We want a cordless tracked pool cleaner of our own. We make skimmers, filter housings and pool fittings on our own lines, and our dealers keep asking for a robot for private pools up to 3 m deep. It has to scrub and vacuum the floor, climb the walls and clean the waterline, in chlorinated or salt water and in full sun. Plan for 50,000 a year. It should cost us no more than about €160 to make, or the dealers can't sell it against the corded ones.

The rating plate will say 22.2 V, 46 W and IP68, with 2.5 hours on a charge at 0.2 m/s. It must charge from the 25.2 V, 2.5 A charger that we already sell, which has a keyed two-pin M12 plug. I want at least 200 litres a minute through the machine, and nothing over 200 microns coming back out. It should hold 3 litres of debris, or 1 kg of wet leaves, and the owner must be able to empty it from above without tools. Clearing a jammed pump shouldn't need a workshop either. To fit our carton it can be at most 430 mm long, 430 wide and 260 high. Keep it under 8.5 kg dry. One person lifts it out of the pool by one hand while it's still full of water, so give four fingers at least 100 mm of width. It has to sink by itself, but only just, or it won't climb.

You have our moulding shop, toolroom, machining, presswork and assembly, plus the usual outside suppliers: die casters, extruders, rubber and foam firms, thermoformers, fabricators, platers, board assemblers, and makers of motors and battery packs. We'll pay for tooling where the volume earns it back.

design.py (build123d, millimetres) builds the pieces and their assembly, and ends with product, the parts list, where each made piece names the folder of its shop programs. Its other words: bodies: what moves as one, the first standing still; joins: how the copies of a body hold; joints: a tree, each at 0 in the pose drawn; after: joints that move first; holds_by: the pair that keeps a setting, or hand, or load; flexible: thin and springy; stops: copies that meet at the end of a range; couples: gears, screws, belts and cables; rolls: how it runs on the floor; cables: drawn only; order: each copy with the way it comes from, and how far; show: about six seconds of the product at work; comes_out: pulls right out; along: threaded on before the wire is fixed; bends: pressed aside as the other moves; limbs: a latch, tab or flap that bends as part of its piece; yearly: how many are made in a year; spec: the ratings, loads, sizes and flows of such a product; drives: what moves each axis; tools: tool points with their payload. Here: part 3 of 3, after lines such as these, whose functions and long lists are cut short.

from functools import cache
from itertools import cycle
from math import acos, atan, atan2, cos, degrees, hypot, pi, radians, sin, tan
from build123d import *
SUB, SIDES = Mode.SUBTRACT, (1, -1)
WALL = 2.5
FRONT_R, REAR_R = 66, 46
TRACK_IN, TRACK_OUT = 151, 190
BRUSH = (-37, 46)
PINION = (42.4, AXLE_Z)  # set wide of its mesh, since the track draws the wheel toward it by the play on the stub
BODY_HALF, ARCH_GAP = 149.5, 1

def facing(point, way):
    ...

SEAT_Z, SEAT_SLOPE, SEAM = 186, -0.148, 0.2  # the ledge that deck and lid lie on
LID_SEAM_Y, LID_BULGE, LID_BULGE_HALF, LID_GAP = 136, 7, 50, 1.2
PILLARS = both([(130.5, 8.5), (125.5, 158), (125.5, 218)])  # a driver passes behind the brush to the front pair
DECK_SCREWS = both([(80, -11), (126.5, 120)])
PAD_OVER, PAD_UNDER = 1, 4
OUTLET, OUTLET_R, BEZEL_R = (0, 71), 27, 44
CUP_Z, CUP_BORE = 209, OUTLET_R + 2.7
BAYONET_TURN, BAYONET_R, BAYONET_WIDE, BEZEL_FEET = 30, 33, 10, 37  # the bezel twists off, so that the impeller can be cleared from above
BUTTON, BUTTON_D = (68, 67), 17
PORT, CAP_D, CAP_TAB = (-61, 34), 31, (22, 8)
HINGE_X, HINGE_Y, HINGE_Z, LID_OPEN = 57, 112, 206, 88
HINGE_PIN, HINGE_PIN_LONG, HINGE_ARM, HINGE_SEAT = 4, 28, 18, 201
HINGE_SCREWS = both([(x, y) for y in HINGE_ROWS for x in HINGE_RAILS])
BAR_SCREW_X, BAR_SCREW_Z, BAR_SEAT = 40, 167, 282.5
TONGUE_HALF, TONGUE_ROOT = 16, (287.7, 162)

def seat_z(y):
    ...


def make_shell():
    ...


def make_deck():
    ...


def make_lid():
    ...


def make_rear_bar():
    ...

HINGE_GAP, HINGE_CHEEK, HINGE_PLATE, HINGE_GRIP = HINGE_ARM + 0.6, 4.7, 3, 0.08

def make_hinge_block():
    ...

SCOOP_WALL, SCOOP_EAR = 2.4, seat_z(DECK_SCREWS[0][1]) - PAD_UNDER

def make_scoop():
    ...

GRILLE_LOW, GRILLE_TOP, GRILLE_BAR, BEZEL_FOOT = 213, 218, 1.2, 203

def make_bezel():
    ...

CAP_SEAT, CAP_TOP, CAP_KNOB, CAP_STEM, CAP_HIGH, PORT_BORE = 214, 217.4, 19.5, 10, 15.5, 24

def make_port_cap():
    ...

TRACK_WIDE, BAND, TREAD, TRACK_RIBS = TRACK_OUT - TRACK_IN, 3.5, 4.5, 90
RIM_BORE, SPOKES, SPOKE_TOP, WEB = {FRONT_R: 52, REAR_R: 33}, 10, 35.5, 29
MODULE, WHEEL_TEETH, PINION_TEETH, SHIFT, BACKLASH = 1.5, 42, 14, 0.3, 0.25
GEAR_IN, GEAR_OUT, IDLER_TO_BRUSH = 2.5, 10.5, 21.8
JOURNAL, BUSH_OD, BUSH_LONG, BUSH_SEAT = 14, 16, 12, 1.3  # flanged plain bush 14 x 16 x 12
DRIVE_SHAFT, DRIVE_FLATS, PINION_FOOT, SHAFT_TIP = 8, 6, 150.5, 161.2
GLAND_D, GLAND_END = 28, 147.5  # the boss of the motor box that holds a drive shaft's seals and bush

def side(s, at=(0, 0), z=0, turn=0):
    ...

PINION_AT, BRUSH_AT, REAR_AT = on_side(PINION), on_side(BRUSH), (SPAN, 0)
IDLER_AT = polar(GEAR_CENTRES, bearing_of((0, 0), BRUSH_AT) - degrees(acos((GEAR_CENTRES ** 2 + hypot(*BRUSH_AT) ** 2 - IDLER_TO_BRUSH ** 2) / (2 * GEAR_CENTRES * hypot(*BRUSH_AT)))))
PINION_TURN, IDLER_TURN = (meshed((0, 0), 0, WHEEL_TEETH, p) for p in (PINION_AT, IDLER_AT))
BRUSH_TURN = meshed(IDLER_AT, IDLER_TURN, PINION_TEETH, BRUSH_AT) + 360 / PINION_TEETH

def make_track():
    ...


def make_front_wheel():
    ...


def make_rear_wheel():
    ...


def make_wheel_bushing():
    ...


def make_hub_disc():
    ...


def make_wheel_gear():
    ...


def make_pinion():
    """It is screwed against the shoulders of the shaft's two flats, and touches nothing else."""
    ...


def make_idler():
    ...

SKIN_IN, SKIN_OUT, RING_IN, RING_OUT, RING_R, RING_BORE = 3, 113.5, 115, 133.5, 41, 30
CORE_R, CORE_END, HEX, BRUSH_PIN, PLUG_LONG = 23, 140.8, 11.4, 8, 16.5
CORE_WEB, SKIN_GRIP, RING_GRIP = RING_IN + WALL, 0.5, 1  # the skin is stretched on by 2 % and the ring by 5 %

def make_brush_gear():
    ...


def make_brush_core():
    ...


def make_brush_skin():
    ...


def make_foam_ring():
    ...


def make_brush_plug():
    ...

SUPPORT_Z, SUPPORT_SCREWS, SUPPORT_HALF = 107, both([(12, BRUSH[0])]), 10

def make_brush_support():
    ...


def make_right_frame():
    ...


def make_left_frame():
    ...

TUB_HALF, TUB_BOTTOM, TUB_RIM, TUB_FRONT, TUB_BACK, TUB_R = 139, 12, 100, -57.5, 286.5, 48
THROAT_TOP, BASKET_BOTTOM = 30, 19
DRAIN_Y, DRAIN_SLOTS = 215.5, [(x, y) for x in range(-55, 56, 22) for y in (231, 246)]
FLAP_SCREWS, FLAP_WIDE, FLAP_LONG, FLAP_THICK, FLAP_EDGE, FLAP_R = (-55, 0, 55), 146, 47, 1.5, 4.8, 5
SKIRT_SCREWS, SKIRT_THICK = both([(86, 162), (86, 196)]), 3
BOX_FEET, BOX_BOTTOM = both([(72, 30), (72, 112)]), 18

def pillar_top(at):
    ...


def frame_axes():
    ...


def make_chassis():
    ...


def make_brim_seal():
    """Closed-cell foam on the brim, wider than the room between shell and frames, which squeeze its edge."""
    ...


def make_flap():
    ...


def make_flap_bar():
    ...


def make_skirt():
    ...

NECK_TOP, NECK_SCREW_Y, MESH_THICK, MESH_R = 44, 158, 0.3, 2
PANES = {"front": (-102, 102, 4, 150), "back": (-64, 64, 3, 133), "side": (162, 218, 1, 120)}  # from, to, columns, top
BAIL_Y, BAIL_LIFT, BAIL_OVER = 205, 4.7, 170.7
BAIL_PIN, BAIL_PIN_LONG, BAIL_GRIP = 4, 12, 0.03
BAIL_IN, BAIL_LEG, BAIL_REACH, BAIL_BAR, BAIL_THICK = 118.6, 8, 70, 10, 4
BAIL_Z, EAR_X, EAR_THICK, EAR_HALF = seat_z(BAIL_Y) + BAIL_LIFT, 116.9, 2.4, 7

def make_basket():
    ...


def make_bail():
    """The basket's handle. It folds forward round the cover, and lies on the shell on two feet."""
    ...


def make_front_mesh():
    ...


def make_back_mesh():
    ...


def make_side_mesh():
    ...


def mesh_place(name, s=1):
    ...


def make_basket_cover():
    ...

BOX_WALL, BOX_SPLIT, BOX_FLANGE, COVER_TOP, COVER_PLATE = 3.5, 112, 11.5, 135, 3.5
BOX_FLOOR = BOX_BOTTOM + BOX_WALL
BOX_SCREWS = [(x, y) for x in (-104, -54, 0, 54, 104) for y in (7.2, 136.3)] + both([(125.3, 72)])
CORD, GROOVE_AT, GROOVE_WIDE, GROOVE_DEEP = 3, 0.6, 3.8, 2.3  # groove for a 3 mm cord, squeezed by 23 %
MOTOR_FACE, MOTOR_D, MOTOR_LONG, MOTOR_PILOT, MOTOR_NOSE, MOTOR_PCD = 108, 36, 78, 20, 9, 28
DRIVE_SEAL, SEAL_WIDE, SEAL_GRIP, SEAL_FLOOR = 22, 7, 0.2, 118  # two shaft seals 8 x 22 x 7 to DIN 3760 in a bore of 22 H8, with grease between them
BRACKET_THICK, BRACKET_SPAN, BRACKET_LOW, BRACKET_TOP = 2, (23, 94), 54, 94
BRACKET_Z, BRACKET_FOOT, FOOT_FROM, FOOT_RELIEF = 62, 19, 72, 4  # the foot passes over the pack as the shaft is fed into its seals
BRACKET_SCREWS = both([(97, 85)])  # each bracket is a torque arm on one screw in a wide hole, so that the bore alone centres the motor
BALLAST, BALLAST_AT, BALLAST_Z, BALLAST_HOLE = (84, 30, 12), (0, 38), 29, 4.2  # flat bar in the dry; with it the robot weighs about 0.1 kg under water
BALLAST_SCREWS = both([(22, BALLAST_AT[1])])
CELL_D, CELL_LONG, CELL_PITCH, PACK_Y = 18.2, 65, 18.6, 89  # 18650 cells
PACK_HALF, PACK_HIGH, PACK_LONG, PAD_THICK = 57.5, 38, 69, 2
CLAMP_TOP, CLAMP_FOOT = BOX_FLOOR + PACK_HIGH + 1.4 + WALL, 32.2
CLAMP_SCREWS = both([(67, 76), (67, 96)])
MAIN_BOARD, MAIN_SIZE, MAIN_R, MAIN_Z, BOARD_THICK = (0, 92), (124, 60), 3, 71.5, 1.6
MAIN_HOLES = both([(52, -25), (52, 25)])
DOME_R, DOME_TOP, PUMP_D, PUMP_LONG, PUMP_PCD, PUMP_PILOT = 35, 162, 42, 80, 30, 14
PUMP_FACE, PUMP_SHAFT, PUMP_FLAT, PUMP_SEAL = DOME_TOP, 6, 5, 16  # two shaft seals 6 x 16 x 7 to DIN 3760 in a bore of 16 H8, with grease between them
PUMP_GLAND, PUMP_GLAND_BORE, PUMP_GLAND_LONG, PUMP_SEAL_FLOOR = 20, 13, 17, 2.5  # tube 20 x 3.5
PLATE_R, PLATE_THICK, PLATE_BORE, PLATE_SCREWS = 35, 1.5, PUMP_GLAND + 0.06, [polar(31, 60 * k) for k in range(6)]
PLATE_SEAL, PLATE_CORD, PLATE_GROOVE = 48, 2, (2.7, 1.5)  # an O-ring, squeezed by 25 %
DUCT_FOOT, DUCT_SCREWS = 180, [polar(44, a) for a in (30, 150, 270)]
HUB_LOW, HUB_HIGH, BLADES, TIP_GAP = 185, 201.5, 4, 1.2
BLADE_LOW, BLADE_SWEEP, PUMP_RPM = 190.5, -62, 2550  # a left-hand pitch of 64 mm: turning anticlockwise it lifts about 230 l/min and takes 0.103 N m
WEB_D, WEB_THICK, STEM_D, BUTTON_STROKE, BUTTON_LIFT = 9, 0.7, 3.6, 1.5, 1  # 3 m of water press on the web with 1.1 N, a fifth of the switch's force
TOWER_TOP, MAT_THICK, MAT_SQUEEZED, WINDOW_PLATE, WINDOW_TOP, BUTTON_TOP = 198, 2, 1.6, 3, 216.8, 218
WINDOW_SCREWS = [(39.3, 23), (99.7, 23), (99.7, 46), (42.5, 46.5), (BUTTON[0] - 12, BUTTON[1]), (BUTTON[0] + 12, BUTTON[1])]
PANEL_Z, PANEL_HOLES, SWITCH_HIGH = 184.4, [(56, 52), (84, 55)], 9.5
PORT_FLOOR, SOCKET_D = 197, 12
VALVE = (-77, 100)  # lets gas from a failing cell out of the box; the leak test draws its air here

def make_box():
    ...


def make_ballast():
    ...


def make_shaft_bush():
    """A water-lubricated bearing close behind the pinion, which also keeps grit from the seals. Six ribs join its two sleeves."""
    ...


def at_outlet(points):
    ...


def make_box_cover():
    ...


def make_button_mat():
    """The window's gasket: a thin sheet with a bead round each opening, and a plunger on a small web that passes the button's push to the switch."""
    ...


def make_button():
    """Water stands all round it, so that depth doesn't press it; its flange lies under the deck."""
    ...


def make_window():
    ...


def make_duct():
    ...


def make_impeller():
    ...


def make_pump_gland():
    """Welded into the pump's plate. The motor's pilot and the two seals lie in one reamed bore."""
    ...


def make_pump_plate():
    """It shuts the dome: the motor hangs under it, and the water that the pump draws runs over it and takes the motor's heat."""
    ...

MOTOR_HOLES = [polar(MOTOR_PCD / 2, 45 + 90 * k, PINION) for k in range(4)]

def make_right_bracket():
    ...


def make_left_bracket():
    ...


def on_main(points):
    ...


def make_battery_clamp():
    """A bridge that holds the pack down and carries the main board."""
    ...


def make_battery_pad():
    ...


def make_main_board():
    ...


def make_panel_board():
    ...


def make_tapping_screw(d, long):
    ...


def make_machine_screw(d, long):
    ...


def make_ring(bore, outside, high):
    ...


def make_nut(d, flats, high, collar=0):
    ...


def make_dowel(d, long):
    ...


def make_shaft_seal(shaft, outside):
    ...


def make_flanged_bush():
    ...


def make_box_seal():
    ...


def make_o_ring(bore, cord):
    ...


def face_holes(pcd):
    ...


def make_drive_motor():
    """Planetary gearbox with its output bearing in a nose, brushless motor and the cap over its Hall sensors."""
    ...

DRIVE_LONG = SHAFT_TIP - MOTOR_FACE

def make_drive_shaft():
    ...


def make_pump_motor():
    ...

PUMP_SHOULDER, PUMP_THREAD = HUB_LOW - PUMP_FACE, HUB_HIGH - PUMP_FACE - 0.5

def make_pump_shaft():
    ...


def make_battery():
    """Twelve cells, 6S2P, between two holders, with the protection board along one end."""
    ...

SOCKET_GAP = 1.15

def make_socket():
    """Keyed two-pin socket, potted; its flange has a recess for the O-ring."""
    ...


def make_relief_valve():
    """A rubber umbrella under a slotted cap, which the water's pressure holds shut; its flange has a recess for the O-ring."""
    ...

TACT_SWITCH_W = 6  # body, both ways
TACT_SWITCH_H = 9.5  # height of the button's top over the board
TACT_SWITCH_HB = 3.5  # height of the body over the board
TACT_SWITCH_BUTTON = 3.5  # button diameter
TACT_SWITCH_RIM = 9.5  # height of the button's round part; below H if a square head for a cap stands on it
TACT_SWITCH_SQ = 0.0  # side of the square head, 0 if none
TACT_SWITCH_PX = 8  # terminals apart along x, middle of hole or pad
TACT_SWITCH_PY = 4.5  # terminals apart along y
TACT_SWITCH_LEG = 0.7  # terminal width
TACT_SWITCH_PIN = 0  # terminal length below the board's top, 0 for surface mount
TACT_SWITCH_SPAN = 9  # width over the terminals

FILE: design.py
def make_tact_switch_body():
    side, pin = TACT_SWITCH_W / 2, TACT_SWITCH_PX / 2
    leg = [(side - 0.3, 1), (side - 0.3, 1.3), (side + 0.7, 1.3), (side + 0.7, 0.3), (TACT_SWITCH_SPAN / 2, 0.3), (TACT_SWITCH_SPAN / 2, 0), (side + 0.4, 0), (side + 0.4, 1)]
    if TACT_SWITCH_PIN:  # kinked, so that it holds in the board until it is soldered
        leg = [(side - 0.3, 1), (side - 0.3, 1.3), (pin + 0.15, 1.3), (pin + 0.15, 0), (TACT_SWITCH_SPAN / 2, -1), (pin + 0.15, -2), (pin + 0.1, -TACT_SWITCH_PIN),
               (pin - 0.1, -TACT_SWITCH_PIN), (pin - 0.15, -2), (TACT_SWITCH_SPAN / 2 - 0.3, -1), (pin - 0.15, 0), (pin - 0.15, 1)]
    with BuildPart() as body:
        with Locations((0, 0, (TACT_SWITCH_HB - 0.4) / 2)):
            Box(TACT_SWITCH_W, TACT_SWITCH_W, TACT_SWITCH_HB - 0.4)
        with Locations((0, 0, TACT_SWITCH_HB - 0.2)):
            Box(TACT_SWITCH_W - 0.3, TACT_SWITCH_W - 0.3, 0.4)  # the steel cover
        with Locations(*[(s * 0.38 * TACT_SWITCH_W, t * 0.38 * TACT_SWITCH_W, TACT_SWITCH_HB + 0.1) for s in (-1, 1) for t in (-1, 1)]):
            Cylinder(0.07 * TACT_SWITCH_W, 0.2)  # the pegs that rivet it on
        with Locations((0, 0, TACT_SWITCH_HB)):
            Cylinder(TACT_SWITCH_BUTTON / 2 + 0.1, 2.6, mode=Mode.SUBTRACT)
        for y in (-TACT_SWITCH_PY / 2, TACT_SWITCH_PY / 2):
            with BuildSketch(Plane.XZ.offset(y)):
                with BuildLine():
                    Polyline(*leg, close=True)
                make_face()
                mirror(about=Plane.YZ)
            extrude(amount=TACT_SWITCH_LEG / 2, both=True)
    return body.part


def make_tact_switch_button():
    with BuildPart() as button:
        with Locations((0, 0, TACT_SWITCH_HB - 0.8)):
            Cylinder(TACT_SWITCH_BUTTON / 2, TACT_SWITCH_RIM - TACT_SWITCH_HB + 0.8, align=(Align.CENTER, Align.CENTER, Align.MIN))
        chamfer(button.faces().sort_by(Axis.Z)[-1].edges(), 0.15)
        if TACT_SWITCH_SQ:
            with Locations((0, 0, (TACT_SWITCH_RIM + TACT_SWITCH_H) / 2)):
                Box(TACT_SWITCH_SQ, TACT_SWITCH_SQ, TACT_SWITCH_H - TACT_SWITCH_RIM)  # a cap presses onto it
    return button.part


def make_desiccant():
    with BuildPart() as sachet:
        Box(34, 28, 8, align=(Align.CENTER, Align.CENTER, Align.MIN))
        fillet(sachet.edges(), 2.5)
    return sachet.part


PLUG_HIGH = 10


def make_connector(ways, pitch):
    """A shrouded, keyed header with its plug in it; the middle of the row of pins is the origin."""
    long = (ways - 1) * pitch + 4.8
    with BuildPart() as plug:
        Box(long, 5.6, 7, align=(Align.CENTER, Align.CENTER, Align.MIN))
        Box(long - 1.6, 4, PLUG_HIGH, align=(Align.CENTER, Align.CENTER, Align.MIN))
        with Locations(*[(x, -2.4, 7) for x in (2.4 - long / 2, long / 2 - 2.4)]):
            Box(1, 0.8, 2, align=(Align.CENTER, Align.CENTER, Align.MIN))
    return plug.part


# Headers on the main board: place, turn and number of ways
XH_PITCH = 2.5
HEADERS = {"battery": ((-57, 10), 90, 5), "charge": ((-57, -9), 90, 2), "left": ((-33, -25), 0, 8), "right": ((33, -25), 0, 8), "pump": ((0, 25), 180, 8), "panel": ((57, 0), 90, 9)}
PANEL_HEADER = (70, 45)
MAIN_TOP = MAIN_Z + BOARD_THICK


def header_place(name):
    at, turn, _ = HEADERS[name]
    return Pos(*on_main([at])[0], MAIN_TOP) * Rot(0, 0, turn)


def plug_top(name):
    return [*on_main([HEADERS[name][0]])[0], MAIN_TOP + PLUG_HIGH]


UP, DOWN, AFT, FORE = (0, 0, 1), (0, 0, -1), (0, 1, 0), (0, -1, 0)
AXLES = [(s, at) for at in ((0, 0), REAR_AT) for s in SIDES]
FLAP_GRIP = FLAP_THICK - 0.2


def from_above(points, z):
    return [Pos(*p, z) for p in points]


def from_below(points, z):
    return [facing((*p, z), DOWN) for p in points]


def brush_place(s, z=0):
    return side(s, BRUSH_AT, z - TRACK_IN, BRUSH_TURN)


def motor_place(s):
    return Plane((s * MOTOR_FACE, *PINION), AFT, (s, 0, 0)).location


if __name__ == "__main__":
    track, front_wheel, rear_wheel, bushing, hub_disc = make_track(), make_front_wheel(), make_rear_wheel(), make_wheel_bushing(), make_hub_disc()
    wheel_gear, pinion, idler, brush_gear = make_wheel_gear(), make_pinion(), make_idler(), make_brush_gear()
    core, fins, foam, plug = make_brush_core(), make_brush_skin(), make_foam_ring(), make_brush_plug()
    fork, flap, flap_bar, side_mesh = make_hinge_block(), make_flap(), make_flap_bar(), make_side_mesh()
    motor, shaft, drive_seal, pump_seal = make_drive_motor(), make_drive_shaft(), make_shaft_seal(DRIVE_SHAFT, DRIVE_SEAL), make_shaft_seal(PUMP_SHAFT, PUMP_SEAL)
    bush, washer, hinge_pin = make_flanged_bush(), make_ring(4.3, 12, 1), make_dowel(HINGE_PIN, HINGE_PIN_LONG)
    small, small_long = make_tapping_screw(2.9, 9.5), make_tapping_screw(2.9, 13)
    medium, medium_long = make_tapping_screw(3.5, 13), make_tapping_screw(3.5, 16)
    large, large_short, m3, m4 = make_tapping_screw(4.2, 16), make_tapping_screw(4.2, 9.5), make_machine_screw(3, 6), make_machine_screw(4, 10)
    motor_plug, panel_plug = make_connector(8, XH_PITCH), make_connector(9, XH_PITCH)
    shaft_bush, bail_pin, long_screw = make_shaft_bush(), make_dowel(BAIL_PIN, BAIL_PIN_LONG), make_tapping_screw(3.5, 19)

    panel_seal, panel_nut = make_o_ring(SOCKET_D, 1.5), make_nut(SOCKET_D, 14, 2.5)
    here, outlet = Location(), Pos(OUTLET)
    drain = Pos(0, DRAIN_Y, TUB_BOTTOM) * Rot(0, 180, 0)
    neck = Pos(0, NECK_SCREW_Y, NECK_TOP)

    assembly = Compound(children=[
        here * make_chassis(),  # Chassis-1
        here * make_shell(),  # Shell-1
        here * make_deck(),  # Deck-1
        here * make_scoop(),  # Handle scoop-1
        outlet * make_bezel(),  # Outlet bezel-1
        here * make_lid(),  # Lid-1
        here * make_rear_bar(),  # Rear bar-1
        Pos(*PORT, CAP_SEAT) * make_port_cap(),  # Port cap-1
        *[Pos(s * HINGE_X, HINGE_Y, HINGE_Z) * fork for s in SIDES],  # Hinge block
        *[facing((s * HINGE_X - HINGE_PIN_LONG / 2, HINGE_Y, HINGE_Z), (1, 0, 0)) * hinge_pin for s in SIDES],  # Hinge pin
        side(1) * make_right_frame(),  # Right frame-1
        side(-1) * make_left_frame(),  # Left frame-1
        *[side(s) * track for s in SIDES],  # Track
        *[side(s) * front_wheel for s in SIDES],  # Front wheel
        *[side(s, REAR_AT) * rear_wheel for s in SIDES],  # Rear wheel
        *[side(s, at) * bushing for s, at in AXLES],  # Wheel bushing
        *[side(s, at) * hub_disc for s, at in AXLES],  # Hub disc
        *[side(s, at, SPOKE_TOP) * large for s, at in AXLES],  # Hub screw
        *[side(s) * wheel_gear for s in SIDES],  # Wheel gear
        *[side(s, PINION_AT, 0, PINION_TURN) * pinion for s in SIDES],  # Pinion
        *[side(s, PINION_AT, GEAR_OUT) * washer for s in SIDES],  # Pinion washer
        *[side(s, PINION_AT, GEAR_OUT + 1) * m4 for s in SIDES],  # Pinion screw
        *[side(s, IDLER_AT, 0, IDLER_TURN) * idler for s in SIDES],  # Idler
        *[side(s, IDLER_AT, GEAR_OUT + 0.3) * washer for s in SIDES],  # Idler washer
        *[side(s, IDLER_AT, GEAR_OUT + 1.3) * large_short for s in SIDES],  # Idler screw
        *[side(s, BRUSH_AT, BUSH_SEAT) * bush for s in SIDES],  # Flanged bush
        *[brush_place(s, TRACK_IN) * brush_gear for s in SIDES],  # Brush gear
        *[brush_place(s, CORE_WEB + WALL) * medium_long for s in SIDES],  # Brush screw
        *[brush_place(s) * core for s in SIDES],  # Brush core
        *[brush_place(s) * fins for s in SIDES],  # Brush skin
        *[brush_place(s, RING_IN) * foam for s in SIDES],  # Climbing ring
        *[brush_place(s) * plug for s in SIDES],  # Brush plug
        Pos(0, *BRUSH) * make_brush_support(),  # Brush support-1
        facing((-16, *BRUSH), (1, 0, 0)) * make_dowel(BRUSH_PIN, 32),  # Brush pin-1
        Pos(*BALLAST_AT, BALLAST_Z) * make_ballast(),  # Ballast-1
        Pos(0, 0, TUB_RIM) * make_brim_seal(),  # Brim seal-1
        here * make_skirt(),  # Inlet skirt-1
        *[place * flap for place in (drain, neck)],  # Flap
        *[place * Pos(0, 0, FLAP_GRIP) * flap_bar for place in (drain, neck)],  # Flap bar
        here * make_basket(),  # Basket-1
        here * make_basket_cover(),  # Basket cover-1
        Pos(0, BAIL_Y, BAIL_Z) * Rot(degrees(atan(SEAT_SLOPE)), 0, 0) * make_bail(),  # Bail-1
        *[facing((s * (BAIL_IN + BAIL_LEG + 1), BAIL_Y, BAIL_Z), (-s, 0, 0)) * bail_pin for s in SIDES],  # Bail pin
        mesh_place("front") * make_front_mesh(),  # Front mesh-1
        mesh_place("back") * make_back_mesh(),  # Back mesh-1
        *[mesh_place("side", s) * side_mesh for s in SIDES],  # Side mesh
        here * make_box(),  # Motor box-1
        here * make_box_cover(),  # Box cover-1
        Pos(0, 0, BOX_SPLIT - GROOVE_DEEP / 2) * make_box_seal(),  # Box seal-1
        here * make_right_bracket(),  # Right bracket-1
        here * make_left_bracket(),  # Left bracket-1
        *[motor_place(s) * motor for s in SIDES],  # Drive motor
        *[side(s, PINION_AT, MOTOR_FACE - TRACK_IN, PINION_TURN) * shaft for s in SIDES],  # Drive shaft
        *[side(s, PINION_AT, SEAL_FLOOR + k * SEAL_WIDE - TRACK_IN) * drive_seal for k in (0, 1) for s in SIDES],  # Drive seal
        *[side(s, PINION_AT, GLAND_END - TRACK_IN) * shaft_bush for s in SIDES],  # Shaft bush
        Pos(*OUTLET, PUMP_FACE) * make_pump_motor(),  # Pump motor-1
        Pos(*OUTLET, PUMP_FACE) * make_pump_shaft(),  # Pump shaft-1
        Pos(*OUTLET, PUMP_FACE) * make_pump_plate(),  # Pump plate-1
        Pos(*OUTLET, PUMP_FACE) * make_pump_gland(),  # Pump gland-1
        Pos(*OUTLET, DOME_TOP - PLATE_GROOVE[1] / 2) * make_o_ring(PLATE_SEAL, PLATE_CORD),  # Plate seal-1
        *[Pos(*OUTLET, PUMP_FACE + PUMP_SEAL_FLOOR + k * SEAL_WIDE) * pump_seal for k in (0, 1)],  # Pump seal
        outlet * make_impeller(),  # Impeller-1
        Pos(*OUTLET, HUB_HIGH) * make_ring(4.3, 9, 0.8),  # Impeller washer-1
        Pos(*OUTLET, HUB_HIGH + 0.8) * make_nut(4, 7, 3.2, 1.8),  # Impeller nut-1
        outlet * make_duct(),  # Duct-1
        here * make_button_mat(),  # Button mat-1
        here * make_window(),  # Light window-1
        Pos(BUTTON) * make_button(),  # Button-1
        Pos(*PORT, PORT_FLOOR - BOX_WALL) * make_socket(),  # Charging socket-1
        Pos(*PORT, PORT_FLOOR - BOX_WALL - SOCKET_GAP / 2) * panel_seal,  # Socket seal-1
        Pos(*PORT, PORT_FLOOR) * panel_nut,  # Socket nut-1
        Pos(*VALVE, COVER_TOP) * make_relief_valve(),  # Relief valve-1
        Pos(*VALVE, COVER_TOP + SOCKET_GAP / 2) * panel_seal,  # Valve seal-1
        Pos(*VALVE, COVER_TOP - BOX_WALL - 2.5) * panel_nut,  # Valve nut-1
        Pos(0, PACK_Y, BOX_FLOOR) * make_battery(),  # Battery-1
        Pos(*MAIN_BOARD, BOX_FLOOR + PACK_HIGH) * make_battery_pad(),  # Battery pad-1
        here * make_battery_clamp(),  # Battery clamp-1
        Pos(*MAIN_BOARD, MAIN_Z) * make_main_board(),  # Main board-1
        Pos(0, 0, PANEL_Z) * make_panel_board(),  # Panel board-1
        Pos(*BUTTON, PANEL_Z + BOARD_THICK) * make_tact_switch_body(),  # Start switch-1
        Pos(*BUTTON, PANEL_Z + BOARD_THICK) * make_tact_switch_button(),  # Switch stem-1
        Pos(*BALLAST_AT, BALLAST_Z + BALLAST[2]) * make_desiccant(),  # Desiccant-1
        *[header_place(name) * motor_plug for name in ("right", "left", "pump")],  # Motor connector
        header_place("battery") * make_connector(5, XH_PITCH),  # Battery connector-1
        header_place("charge") * make_connector(2, XH_PITCH),  # Charge connector-1
        *[place * panel_plug for place in (header_place("panel"), Pos(*PANEL_HEADER, PANEL_Z) * Rot(0, 180, 0))],  # Panel connector
        *[facing((*p, pillar_top(p) - WALL), DOWN) * medium for p in PILLARS],  # Shell screw
        *[place * medium_long for place in from_below(DECK_SCREWS[:2], SCOOP_EAR - WALL)],  # Scoop screw
        *[place * medium for place in from_below(DECK_SCREWS[2:], seat_z(DECK_SCREWS[2][1]) - PAD_UNDER)],  # Deck screw
        *[place * small for place in from_below(HINGE_SCREWS, HINGE_SEAT - HINGE_PLATE)],  # Hinge screw
        *[facing((s * BAR_SCREW_X, BAR_SEAT + 4.3, BAR_SCREW_Z), AFT) * small_long for s in SIDES],  # Bar screw
        *[axis * Pos(0, 0, BODY_HALF) * medium for axis in frame_axes()],  # Frame screw
        *[place * medium for place in from_above(SUPPORT_SCREWS, SUPPORT_Z + WALL)],  # Support screw
        *[place * long_screw for place in from_above(BALLAST_SCREWS, BALLAST_Z + BALLAST[2])],  # Ballast screw
        *[place * small for place in from_below(SKIRT_SCREWS, TUB_BOTTOM - SKIRT_THICK)],  # Skirt screw
        *[place * Pos(x, 0, FLAP_GRIP + 2) * small for place in (drain, neck) for x in FLAP_SCREWS],  # Flap screw
        *[place * medium for place in from_below(BOX_FEET, BOX_BOTTOM - WALL)],  # Foot screw
        *[place * medium for place in from_above(BOX_SCREWS, BOX_SPLIT + COVER_PLATE)],  # Box screw
        *[place * medium for place in from_above(BRACKET_SCREWS, BRACKET_Z + BRACKET_THICK)],  # Bracket screw
        *[place * medium for place in from_above(CLAMP_SCREWS, CLAMP_FOOT + WALL)],  # Clamp screw
        *[facing((s * (MOTOR_FACE + BRACKET_THICK), *p), (s, 0, 0)) * m3 for s in SIDES for p in MOTOR_HOLES],  # Motor screw
        *[place * m3 for place in from_above(at_outlet(face_holes(PUMP_PCD)), PUMP_FACE + PLATE_THICK)],  # Pump screw
        *[place * small for place in from_above(at_outlet(PLATE_SCREWS), PUMP_FACE + PLATE_THICK)],  # Plate screw
        *[place * small for place in from_above(at_outlet(DUCT_SCREWS), DUCT_FOOT + WALL)],  # Duct screw
        *[place * small_long for place in from_above(WINDOW_SCREWS, TOWER_TOP + MAT_SQUEEZED + WINDOW_PLATE)],  # Window screw
        *[place * small for place in from_above(on_main(MAIN_HOLES), MAIN_TOP) + from_below(PANEL_HOLES, PANEL_Z)],  # Board screw
    ])


def moulded(folder, material, colour):
    return {"folder": folder, "material": material, "finish": f"{colour} plastic"}


def stainless(name):
    return {"bought": name, "material": "stainless steel 316", "finish": "stainless steel"}


def unit(name, material, finish, grams, **more):
    return {"bought": name, "material": material, "finish": finish, "grams": grams, **more}


def thread(male, d, pitch, z0, z1, at=(0, 0)):
    return {"male": male, "d": d, "pitch": pitch, "from": [*at, z0], "to": [*at, z1]}


def copies(name, *numbers):
    return [f"{name}-{n}" for n in numbers]


def run(name, first, last):
    return copies(name, *range(first, last + 1))


def put(names, way=None, travel=40, **more):
    return {"put": [names] if isinstance(names, str) else names, **({"from": list(way), "travel": travel} if way else {}), **more}


def group(name, *steps):
    return {"group": name, "steps": list(steps)}


GREY, DARK, WHEEL_GREY, BLUE_GREY, BLACK = "#4a4a4d", "#2c2c2f", "#45464c", "#46566a", "#161618"
DRIVE_UNIT = "brushless planetary gear motor 36 mm, 24 V 12 W, 51:1, 90 rpm, 0.8 N m, Hall sensors, ball bearings, nose 20 h8, stainless shaft 8 mm with two flats"
PUMP_UNIT = "brushless motor 42 x 80 mm, 24 V 55 W, 3300 rpm, 0.16 N m, Hall sensors, ball bearings, pilot 14 h8, stainless shaft 6 mm"
SWITCH_UNIT = "tactile switch 6 x 6 x 9.5, surface mount, 32 V, 5.2 N"
SCREWS = {"TAPPING 2.9x9.5": ("Hinge", "Skirt", "Flap", "Plate", "Duct", "Board"), "TAPPING 2.9x13": ("Bar", "Window"),
          "TAPPING 3.5x13": ("Shell", "Deck", "Frame", "Support", "Foot", "Box", "Bracket", "Clamp"), "TAPPING 3.5x16": ("Scoop", "Brush"),
          "TAPPING 3.5x19": ("Ballast",), "TAPPING 4.2x16": ("Hub",), "TAPPING 4.2x9.5": ("Idler",),
          "ISO7045 M3x6 with locking patch": ("Motor",), "ISO7045 M3x6 sealing screw, with an O-ring under its head": ("Pump",), "ISO7045 M4x10 with locking patch": ("Pinion",)}
HANDS = [(1, 1, "right"), (2, -1, "left")]  # copy number, side and name, as seen from the front
RATIO = WHEEL_TEETH / PINION_TEETH
ROLL_SPEED = round(degrees(200 / (FRONT_R + BAND / 2)))  # 0.2 m/s


def side_hinge(name, s, at):
    return {"name": name, "type": "hinge", "on": "frame", "moves": name, "at": list(side(s, at).position), "axis": [1, 0, 0]}


def motor_steps(n, s, hand):
    return [group(f"{hand} drive", put([f"Drive motor-{n}", f"Drive shaft-{n}"]), put(f"{hand.title()} bracket-1", (s, 0, 0), 60), put(run("Motor screw", 4 * n - 3, 4 * n), (s, 0, 0), 10)),
            put(f"@{hand} drive", path=[[-s * 47.8, 0, 0], [0, 0, 100]])]


def gear_steps(n, s, hand):
    out, frame = (s, 0, 0), f"{hand.title()} frame-1"
    return [group(f"{hand} brush", put(f"Brush core-{n}"), put(f"Climbing ring-{n}", out, 25), put(f"Brush skin-{n}", (-s, 0, 0), 115), put(f"Brush plug-{n}", (-s, 0, 0), 20)),
            put(f"@{hand} brush", path=[[s * 300, 0, 0]]),
            group(f"{hand} side", put(frame), put(f"Flanged bush-{n}", out, 20)), put(f"@{hand} side", out, 30), put(run("Frame screw", 5 * n - 4, 5 * n), out, 45),
            put([f"Pinion-{n}", f"Brush gear-{n}"], out, 60), put(f"Pinion washer-{n}", out), put([f"Pinion screw-{n}", f"Brush screw-{n}"], out, 65),
            put(f"Idler-{n}", out), put(f"Idler washer-{n}", out), put(f"Idler screw-{n}", out), put(copies("Wheel bushing", n, n + 2), out, 45),
            group(f"{hand} wheel", put(f"Front wheel-{n}"), put(f"Wheel gear-{n}", (-s, 0, 0), 20)),
            group(f"{hand} track", put(f"Track-{n}"), put(f"@{hand} wheel", out, 45), put(f"Rear wheel-{n}", out, 45)), put(f"@{hand} track", out, 45),
            put(copies("Hub disc", n, n + 2), out, 15), put(copies("Hub screw", n, n + 2), out, 25)]


def lead(d, finish, *points):
    return {"d": d, "finish": finish, "through": [["frame", list(at), list(way)] for at, way in points]}


product = {
    "name": "Cordless tracked pool cleaner",
    "yearly": 50000,
    "pieces": {
        "Chassis": moulded("chassis", "ASA", DARK),
        "Shell": moulded("shell", "ASA", GREY),
        "Deck": moulded("deck", "ASA", GREY),
        "Handle scoop": moulded("scoop", "ASA", GREY),
        "Outlet bezel": moulded("bezel", "ASA", GREY),
        "Lid": moulded("lid", "ASA", BLUE_GREY),
        "Rear bar": moulded("rear_bar", "ASA", DARK),
        "Port cap": {"folder": "port_cap", "material": "silicone", "finish": "#3c4654 rubber"},
        "Hinge block": moulded("hinge_block", "acetal (POM)", BLACK),
        "Hinge pin": stainless("ISO2338 4x28"),
        "Right frame": moulded("right_frame", "PP-GF30", DARK),
        "Left frame": moulded("left_frame", "PP-GF30", DARK),
        "Track": {"folder": "track", "material": "TPU", "finish": "black rubber"},
        "Front wheel": moulded("front_wheel", "PP-GF30", WHEEL_GREY),
        "Rear wheel": moulded("rear_wheel", "PP-GF30", WHEEL_GREY),
        "Wheel bushing": moulded("wheel_bushing", "acetal (POM)", "white"),
        "Hub disc": moulded("hub_disc", "acetal (POM)", WHEEL_GREY),
        "Wheel gear": moulded("wheel_gear", "acetal (POM)", "white"),
        "Pinion": moulded("pinion", "acetal (POM)", BLACK),
        "Idler": moulded("idler", "acetal (POM)", BLACK),
        **{f"{use} washer": unit("large washer ISO7093 M4, 12 x 1, A4", "stainless steel 316", "stainless steel", 0.8) for use in ("Idler", "Pinion")},
        "Flanged bush": unit("flanged plain bush 14 x 16 x 12, flange 22, for running in water", "acetal (POM) with solid lubricant", "dark grey plastic", 1.1),
        "Brush gear": moulded("brush_gear", "acetal (POM)", "white"),
        "Brush core": moulded("brush_core", "ABS", DARK),
        "Brush skin": {"folder": "brush_skin", "material": "TPE", "finish": "#202023 rubber"},
        "Climbing ring": {"folder": "foam_ring", "material": "foam", "finish": "#47474b foam"},
        "Brush plug": moulded("brush_plug", "acetal (POM)", BLACK),
        "Brush support": moulded("brush_support", "acetal (POM)", BLACK),
        "Brush pin": stainless("ISO2338 8x32"),
        "Ballast": {"folder": "ballast", "material": "mild steel S235", "finish": "zinc steel"},
        "Brim seal": {"folder": "brim_seal", "material": "foam", "finish": "black foam"},
        "Inlet skirt": {"folder": "skirt", "material": "TPE", "finish": "black rubber"},
        "Flap": {"folder": "flap", "material": "silicone", "finish": "grey rubber"},
        "Flap bar": moulded("flap_bar", "PP", DARK),
        "Basket": moulded("basket", "PP", "light grey"),
        "Basket cover": moulded("basket_cover", "PP", "light grey"),
        "Bail": moulded("bail", "PP-GF30", DARK),
        "Bail pin": unit("knurled pin 4 x 12, plain over 4 mm at its tip, A4", "stainless steel 316", "stainless steel", 1.2),
        **{f"{name.title()} mesh": {**moulded(f"{name}_mesh", "PET", "white"), "flexible": True} for name in PANES},  # woven cloth that lets the water through
        "Motor box": moulded("box", "PC-ABS", "light grey"),
        "Box cover": moulded("box_cover", "PC-ABS", "light grey"),
        "Box seal": unit("O-ring 212 x 3, silicone, greased", "silicone", "#b5482f rubber", 5.5),
        "Right bracket": {"folder": "right_bracket", "material": "galvanised steel DX51D", "finish": "zinc steel"},
        "Left bracket": {"folder": "left_bracket", "material": "galvanised steel DX51D", "finish": "zinc steel"},
        "Drive motor": unit(DRIVE_UNIT, "steel and zinc", "steel", 340, threads=[thread(False, 3, 0.5, 0, -7, p) for p in face_holes(MOTOR_PCD)]),
        "Drive shaft": unit(DRIVE_UNIT, "stainless steel 316", "stainless steel", 24, threads=[thread(False, 4, 0.7, DRIVE_LONG, DRIVE_LONG - 10)]),
        "Drive seal": unit("rotary shaft seal 8 x 22 x 7, type A, nbr, stainless spring", "rubber NBR", "black rubber", 5.1),
        "Shaft bush": moulded("shaft_bush", "acetal (POM)", "white"),
        "Pump motor": unit(PUMP_UNIT, "steel and aluminium", "blackened steel", 620, threads=[thread(False, 3, 0.5, 0, -6, p) for p in face_holes(PUMP_PCD)]),
        "Pump shaft": unit(PUMP_UNIT, "stainless steel 316", "stainless steel", 18, threads=[thread(True, 4, 0.7, PUMP_THREAD + 8, PUMP_THREAD)]),
        "Pump plate": {"folder": "pump_plate", "material": "stainless steel 316", "finish": "stainless steel"},
        "Pump gland": {"folder": "pump_gland", "material": "stainless steel 316", "finish": "stainless steel"},
        "Plate seal": {"bought": "ORING 48x2", "material": "rubber EPDM", "finish": "black rubber"},
        "Pump seal": unit("rotary shaft seal 6 x 16 x 7, type A, nbr, stainless spring", "rubber NBR", "black rubber", 2.7),
        "Impeller": moulded("impeller", "PP-GF30", BLACK),
        "Impeller washer": stainless("ISO7089 M4"),
        "Impeller nut": stainless("ISO10511 M4"),
        "Duct": moulded("duct", "ABS", BLACK),
        "Button mat": {"folder": "button_mat", "material": "silicone", "finish": "#3c4654 rubber"},
        "Button": moulded("button", "ASA", "#3c4654"),
        "Light window": moulded("window", "PC", "#10e6f5"),
        "Charging socket": unit("sealed panel socket M12, 2 pins, keyed, potted, IP68, 30 V 5 A", "PA6-GF30", "black plastic", 6, threads=[thread(True, SOCKET_D, 1, 11.5, 0)]),
        "Relief valve": unit("one-way pressure relief valve M12 x 1, opens at 0.2 bar, IP68", "PA6-GF30", "black plastic", 3, threads=[thread(True, SOCKET_D, 1, -8, 0)]),
        **{f"{use} seal": {"bought": "ORING 12x1.5", "material": "rubber EPDM", "finish": "black rubber"} for use in ("Socket", "Valve")},
        **{f"{use} nut": unit("panel nut M12 x 1, A4", "stainless steel 316", "stainless steel", 1.2, threads=[thread(False, SOCKET_D, 1, 0, 2.5)]) for use in ("Socket", "Valve")},
        "Battery": unit("lithium-ion battery pack 6S2P of twelve 18650 cells, 22.2 V 5.5 Ah, with protection board and thermistor", "lithium-ion cells", "#2f6fb8 plastic", 620),
        "Battery pad": {"folder": "battery_pad", "material": "foam", "finish": "black foam"},
        "Battery clamp": moulded("battery_clamp", "PC-ABS V0", BLACK),
        "Main board": {"folder": "main_board", "material": "FR4", "finish": "green"},
        "Panel board": {"folder": "panel_board", "material": "FR4", "finish": "green"},
        "Start switch": unit(SWITCH_UNIT, "pa6", "black plastic", 0.25),
        "Switch stem": unit(SWITCH_UNIT, "pom", "grey plastic", 0.09),
        "Desiccant": unit("silica gel sachet 5 g, self-adhesive", "silica gel", "white", 5),
        **{f"{name} connector": unit(f"JST XH connector, {ways} ways, 3 A, keyed header and plug", "PA6", "white plastic", round(0.2 * ways, 1))
           for name, ways in (("Motor", 8), ("Battery", 5), ("Charge", 2), ("Panel", 9))},
        **{f"{use} screw": stainless(name) for name, uses in SCREWS.items() for use in uses},
    },
    "bodies": {
        "frame": ["Chassis-1"],
        **{f"{hand} {body}": [f"{piece}-{n}" for piece in pieces] for n, _, hand in HANDS for body, pieces in (
            ("front wheel", ("Front wheel", "Wheel gear")), ("rear wheel", ("Rear wheel",)), ("pinion", ("Drive shaft", "Pinion", "Pinion washer", "Pinion screw")), ("idler", ("Idler",)),
            ("brush", ("Brush core", "Brush skin", "Climbing ring", "Brush plug", "Brush gear", "Brush screw")))},
        "impeller": ["Pump shaft-1", "Impeller-1", "Impeller washer-1", "Impeller nut-1"],
        "port cap": ["Port cap-1"],
        "button": ["Button-1"],
        "switch stem": ["Switch stem-1"],
        "lid": ["Lid-1", "Rear bar-1", *run("Bar screw", 1, 2)],
        "basket": ["Basket-1", "Basket cover-1", "Front mesh-1", "Back mesh-1", *run("Side mesh", 1, 2), "Flap-2", "Flap bar-2", *run("Flap screw", 4, 6)],
        "bail": ["Bail-1", *run("Bail pin", 1, 2)],
    },
    "joins": [
        # Skins and rings are stretched onto the cores
        *[[f"{a}-{n}", f"{b}-{n}", "press"] for n in (1, 2) for a, b in (("Hinge pin", "Hinge block"), ("Wheel gear", "Front wheel"), ("Brush skin", "Brush core"), ("Climbing ring", "Brush core"), ("Brush plug", "Brush core"))],
        *[[f"Flanged bush-{n}", f"{hand.title()} frame-1", "press"] for n, _, hand in HANDS],
        *[[copy, "Motor box-1", "press"] for copy in (*run("Drive seal", 1, 4), *run("Shaft bush", 1, 2))],
        *[[seal, "Pump gland-1", "press"] for seal in run("Pump seal", 1, 2)],
        ["Pump gland-1", "Pump plate-1", "weld"],
        *[[pin, "Bail-1", "press"] for pin in run("Bail pin", 1, 2)],
        ["Brush pin-1", "Brush support-1", "press"],
        ["Basket cover-1", "Basket-1", "snap"],
        ["Outlet bezel-1", "Deck-1", "snap"],
        ["Battery pad-1", "Battery-1", "glue"],  # pad, sachet and foam seal are self-adhesive
        ["Desiccant-1", "Ballast-1", "glue"],
        ["Brim seal-1", "Chassis-1", "glue"],
        *[["Basket-1", cloth, "overmould"] for cloth in ("Front mesh-1", "Back mesh-1", *run("Side mesh", 1, 2))],
        # Each connector is a soldered header with a plug that pulls out of it
        *[[copy, "Main board-1", "solder"] for copy in (*run("Motor connector", 1, 3), "Battery connector-1", "Charge connector-1", "Panel connector-1")],
        *[[copy, "Panel board-1", "solder"] for copy in ("Panel connector-2", "Start switch-1")],
    ],
    "joints": [
        *[side_hinge(f"{hand} {name}", s, at) for _, s, hand in HANDS
          for name, at in (("front wheel", (0, 0)), ("rear wheel", REAR_AT), ("pinion", PINION_AT), ("idler", IDLER_AT), ("brush", BRUSH_AT))],
        {"name": "impeller", "type": "hinge", "on": "frame", "moves": "impeller", "at": [*OUTLET, HUB_LOW], "axis": [0, 0, 1]},
        {"name": "lid", "type": "hinge", "on": "frame", "moves": "lid", "at": [0, HINGE_Y, HINGE_Z], "axis": [1, 0, 0], "range": [0, LID_OPEN], "after": {"latch": 5}, "holds_by": "hand"},
        {"name": "basket", "type": "slide", "on": "frame", "moves": "basket", "at": [0, 200, BASKET_BOTTOM], "axis": [0, 0, 1], "range": [0, 150], "after": {"latch": 5, "lid": LID_OPEN, "bail": 98},
         "comes_out": True, "holds_by": "hand"},
        {"name": "bail", "type": "hinge", "on": "basket", "moves": "bail", "at": [0, BAIL_Y, BAIL_Z], "axis": [-1, 0, 0], "range": [0, BAIL_OVER], "after": {"latch": 5, "lid": LID_OPEN}, "holds_by": "hand"},
        {"name": "port cap", "type": "slide", "on": "frame", "moves": "port cap", "at": [*PORT, CAP_SEAT], "axis": [0, 0, 1], "range": [0, 15], "comes_out": True, "holds_by": ["Port cap-1", "Box cover-1"]},
        {"name": "button", "type": "slide", "on": "frame", "moves": "button", "at": [*BUTTON, BUTTON_TOP], "axis": [0, 0, -1], "range": [-BUTTON_LIFT, BUTTON_STROKE], "holds_by": "hand"},
        {"name": "start", "type": "slide", "on": "frame", "moves": "switch stem", "at": [*BUTTON, PANEL_Z + BOARD_THICK + SWITCH_HIGH], "axis": [0, 0, -1], "range": [0, 0.25]},
    ],
    "limbs": [
        {"name": "latch", "of": "Rear bar-1", "box": [[-TONGUE_HALF - 1, 280, 110], [TONGUE_HALF + 1, 310, TONGUE_ROOT[1] - 1]], "at": [0, *TONGUE_ROOT], "axis": [1, 0, 0], "range": [0, 5]},
        *[{"name": name, "of": copy, "box": [[-FLAP_WIDE, FLAP_EDGE + 2, -1], [FLAP_WIDE, FLAP_LONG, 3]], "at": [0, y + FLAP_EDGE + 2, z + s * FLAP_THICK / 2], "axis": [s, 0, 0], "range": [0, most]}
          for name, copy, y, z, s, most in (("drain flap", "Flap-1", DRAIN_Y, TUB_BOTTOM, -1, 14), ("inlet flap", "Flap-2", NECK_SCREW_Y, NECK_TOP, 1, 60))],
    ],
    "bends": [["Button mat-1", "Button-1"]],
    "stops": [{"joint": "button", "at": -BUTTON_LIFT, "between": ["Button-1", "Deck-1"]}, {"joint": "button", "at": BUTTON_STROKE, "between": ["Button-1", "Light window-1"]},
              {"joint": "lid", "at": 0, "between": ["Lid-1", "Shell-1"]}, {"joint": "lid", "at": LID_OPEN, "between": ["Lid-1", "Deck-1"]}, {"joint": "basket", "at": 0, "between": ["Basket-1", "Chassis-1"]},
              {"joint": "bail", "at": 0, "between": ["Bail-1", "Shell-1"]}, {"joint": "bail", "at": BAIL_OVER, "between": ["Bail-1", "Basket cover-1"]}],
    "couples": [couple for n, _, hand in HANDS for couple in (
        {"follows": f"{hand} pinion", "drive": f"{hand} front wheel", "ratio": -RATIO, "between": [f"Pinion-{n}", f"Wheel gear-{n}"]},
        {"follows": f"{hand} idler", "drive": f"{hand} front wheel", "ratio": -RATIO, "between": [f"Idler-{n}", f"Wheel gear-{n}"]},
        {"follows": f"{hand} brush", "drive": f"{hand} idler", "ratio": -1, "between": [f"Brush gear-{n}", f"Idler-{n}"]},
        {"follows": f"{hand} rear wheel", "drive": f"{hand} front wheel", "between": [f"Rear wheel-{n}", f"Front wheel-{n}"], "belt": f"Track-{n}"})],
    "drives": [
        *[{"joint": f"{hand} front wheel", "by": [f"Drive motor-{n}", f"Drive shaft-{n}"], "rated": 2.1, "peak": 4.5, "speed": ROLL_SPEED} for n, _, hand in HANDS],
        {"joint": "impeller", "by": ["Pump motor-1", "Pump shaft-1"], "rated": 0.16, "peak": 0.175, "speed": PUMP_RPM * 6},
    ],
    "tools": [{"on": "Basket-1", "at": [0, 210, 80], "payload_kg": 1}],
    "rolls": {"along": list(FORE), "wheels": [[f"{hand} front wheel", f"Front wheel-{n}"] for n, _, hand in HANDS]},

    # Rails: 22.2 V from the pack through a 5 A fuse and the main switch, 2.1 A at work; 5 V, 0.2 A from a step-down converter, for Hall sensors and lights; 3.3 V, 50 mA for the controller.
    # The button closes the main switch and the controller holds it; when it lets go, every rail is dead and the board draws under 5 microamperes.
    # Each track motor: a three-phase bridge, 0.15 A under water, 0.5 A rated and 1.2 A at its limit, by eight cores (three phases, three open-collector Hall signals that the board pulls up, 5 V, ground).
    # Pump motor: an 8 A bridge, 2.05 A in the windings at work and 2.9 A at its limit, by a like cable; its current tells water from air.
    # It gives 0.103 N m to the impeller and 0.016 to the seals, 32 W in all for 38 W at 18.7 V; its 6.5 W of loss pass the wet plate at about 1 K/W.
    # Pack: five cores (two for each pole, thermistor). Socket: two cores, 25.2 V 2.5 A from the charger through a switch that the controller closes only from 0 to 45 C.
    # Panel: nine cores for six lights and the button, at which the controller starts the robot, or stops it by opening the main switch.
    # The three leads from the cover lie in loops, so that it lifts 80 mm for their plugs.
    "cables": [
        lead(4, "red rubber", ((-PACK_HALF, 113, 45), (-1, 0, 0)), ((-87, 113, 76), UP), ((-72, 108, 100), (1, -0.4, 0)), (plug_top("battery"), DOWN)),
        lead(3, "red rubber", ((*PORT, PORT_FLOOR - BOX_WALL - 11), DOWN), ((*PORT, 132), DOWN), ((-80, 46, 112), (-1, 1, -0.3)), ((-98, 85, 110), AFT), ((-78, 116, 114), (1, 0, 0)), ((-57, 99, 110), (0, -1, -0.4)),
             (plug_top("charge"), DOWN)),
        *[lead(4, "black rubber", ((s * 34, PINION[0] - 4, PINION[1] + 17.3), UP), ((s * 33.5, 52, 104), AFT), (plug_top(hand), DOWN)) for _, s, hand in HANDS],
        lead(4, "black rubber", ((0, OUTLET[1] + PUMP_D / 2, PUMP_FACE - PUMP_LONG + 4), AFT), ((17, 108, 93), (1, 0.2, 0)), ((35, 111, 110), UP), ((18, 114, 126), (-1, 0.1, 0)),
             ((*plug_top("pump")[:2], 106), DOWN), (plug_top("pump"), DOWN)),
        lead(4, "grey rubber", ((*PANEL_HEADER, PANEL_Z - PLUG_HIGH), DOWN), ((*PANEL_HEADER, 135), DOWN), ((84, 56, 114), (1, 1, -0.3)), ((98, 90, 110), AFT), ((78, 118, 112), (-1, 0, 0)),
             ((58, 102, 105), (-0.2, -1, -0.8)), (plug_top("panel"), DOWN)),
    ],
    "order": [
        group("motor unit",
              put("Motor box-1"), *[put(copy, (s, 0, 0), 35) for n, s, _ in HANDS for copy in (*copies("Drive seal", n, n + 2), f"Shaft bush-{n}")],
              put(["Ballast-1", "Battery-1"], UP, 100), *[step for hand in HANDS for step in motor_steps(*hand)],
              put([*run("Bracket screw", 1, 2), *run("Ballast screw", 1, 2)], UP, 100), put("Desiccant-1", UP, 85), put("Battery pad-1", UP, 70),
              put("Battery clamp-1", UP, 100), put(run("Clamp screw", 1, 4), UP, 100),
              group("main", put("Main board-1"), put([*run("Motor connector", 1, 3), "Battery connector-1", "Charge connector-1", "Panel connector-1"], UP, 15)),
              put("@main", UP, 60), put(run("Board screw", 1, 4), UP, 60), put("Box seal-1", UP, 10),
              group("cover",
                    put("Box cover-1"), put("Plate seal-1", UP, 25),
                    group("pump head", put("Pump plate-1"), put("Pump gland-1", UP, 10), put("Pump seal-1", UP, 25), put("Pump seal-2", UP, 20)),
                    put("@pump head", UP, 25), put(run("Plate screw", 1, 6), UP, 25), put(["Pump motor-1", "Pump shaft-1"], DOWN, 110), put(run("Pump screw", 1, 4), UP, 25),
                    group("valve", put("Relief valve-1"), put("Valve seal-1", DOWN, 15)), put("@valve", UP, 15), put("Valve nut-1", DOWN, 25),
                    group("socket", put("Charging socket-1"), put("Socket seal-1", UP, 20)), put("@socket", DOWN, 110), put("Socket nut-1", UP, 25),
                    group("panel", put("Panel board-1"), put(["Start switch-1", "Switch stem-1"], UP, 10), put("Panel connector-2", DOWN, 10)), put("@panel", DOWN, 100), put(run("Board screw", 5, 6), DOWN, 90),
                    put("Button mat-1", UP, 25), put("Light window-1", UP, 30), put(run("Window screw", 1, 6), UP, 25)),
              put("@cover", UP, 30), put(run("Box screw", 1, 12), UP, 20),
              put("Impeller-1", UP, 35), put("Impeller washer-1", UP, 15), put("Impeller nut-1", UP, 15), put("Duct-1", UP, 45), put(run("Duct screw", 1, 3), UP, 40)),
        group("filter",
              put(["Front mesh-1", "Back mesh-1", *run("Side mesh", 1, 2)]), put("Basket-1", DOWN, 150), put("Flap-2", UP, 130), put("Flap bar-2", UP, 130), put(run("Flap screw", 4, 6), UP, 130),
              put("Bail-1", UP, 20), put("Bail pin-1", (1, 0, 0), 15), put("Bail pin-2", (-1, 0, 0), 15), put("Basket cover-1", UP, 40)),
        group("deck",
              put("Deck-1"),
              group("hinged lid", put("Lid-1"), put(run("Hinge block", 1, 2), FORE, 35), put("Hinge pin-1", (1, 0, 0), 35), put("Hinge pin-2", (-1, 0, 0), 35)),
              put("@hinged lid", AFT, 80, turn={"at": [0, LID_SEAM_Y + LID_GAP / 2, 212], "axis": [1, 0, 0], "angle": 25}), put(run("Hinge screw", 1, 8), DOWN, 20)),
        group("top",
              put("Shell-1"), put("@filter", UP, 170), put("@deck", UP, 80), put("Handle scoop-1", DOWN, 130), put([*run("Scoop screw", 1, 2), *run("Deck screw", 1, 2)], DOWN, 110),
              put("Rear bar-1", AFT, 25), put(run("Bar screw", 1, 2), AFT, 20)),
        put("Chassis-1"), put("Flap-1", DOWN, 10), put("Flap bar-1", DOWN, 10), put(run("Flap screw", 1, 3), DOWN, 15), put("Inlet skirt-1", DOWN, 15), put(run("Skirt screw", 1, 4), DOWN, 15),
        put("Brush support-1", UP, 80), put(run("Support screw", 1, 2), UP, 20), put("Brush pin-1", (1, 0, 0), 30),
        put("@motor unit", UP, 170), put(run("Foot screw", 1, 4), DOWN, 25), put("Button-1", UP, 20), put("Brim seal-1", UP, 140),
        put("@top", UP, 210), put("Port cap-1", UP, 20),
        put("Outlet bezel-1", UP, 25, turn={"at": [*OUTLET, CUP_Z], "axis": [0, 0, 1], "angle": -BAYONET_TURN}),
        *[step for hand in HANDS for step in gear_steps(*hand)], put(run("Shell screw", 1, 6), DOWN, 190),
    ],
    "show": [
        {"move": {"button": 0.5, "start": 0.25}, "seconds": 0.2},
        {"move": {"button": 0, "start": 0}, "seconds": 0.1},
        {"move": {"inlet flap": 45, "impeller": 720}, "seconds": 0.5, "steady": True},
        {"move": {"roll": 450, "impeller": 4320}, "seconds": 2.5, "steady": True},
        {"move": {"inlet flap": 0}, "seconds": 0.2},
        {"move": {"latch": 5}, "seconds": 0.3},
        {"move": {"lid": LID_OPEN}, "seconds": 1},
        {"move": {"bail": 98}, "seconds": 0.4},
        {"move": {"basket": 140}, "seconds": 1},
    ],
    "spec": {"grams": 7250,
             "size": [389, 380, None], "volts": 22.2, "watts": 46, "ip": 68, "run_hours": 2.5,
             # The hull is the suction chamber. About 85 % of the flow come by the inlet and the basket, the rest by the vents and the rings round cap, button and window, which let the air out
             "flows": [{"of": "water", "bar": 0.03, "in": [0, 181, TUB_BOTTOM + 2], "out": [4.5, OUTLET[1] + 4.5, GRILLE_TOP - 1], "open": {"inlet flap": 60}}]},
}
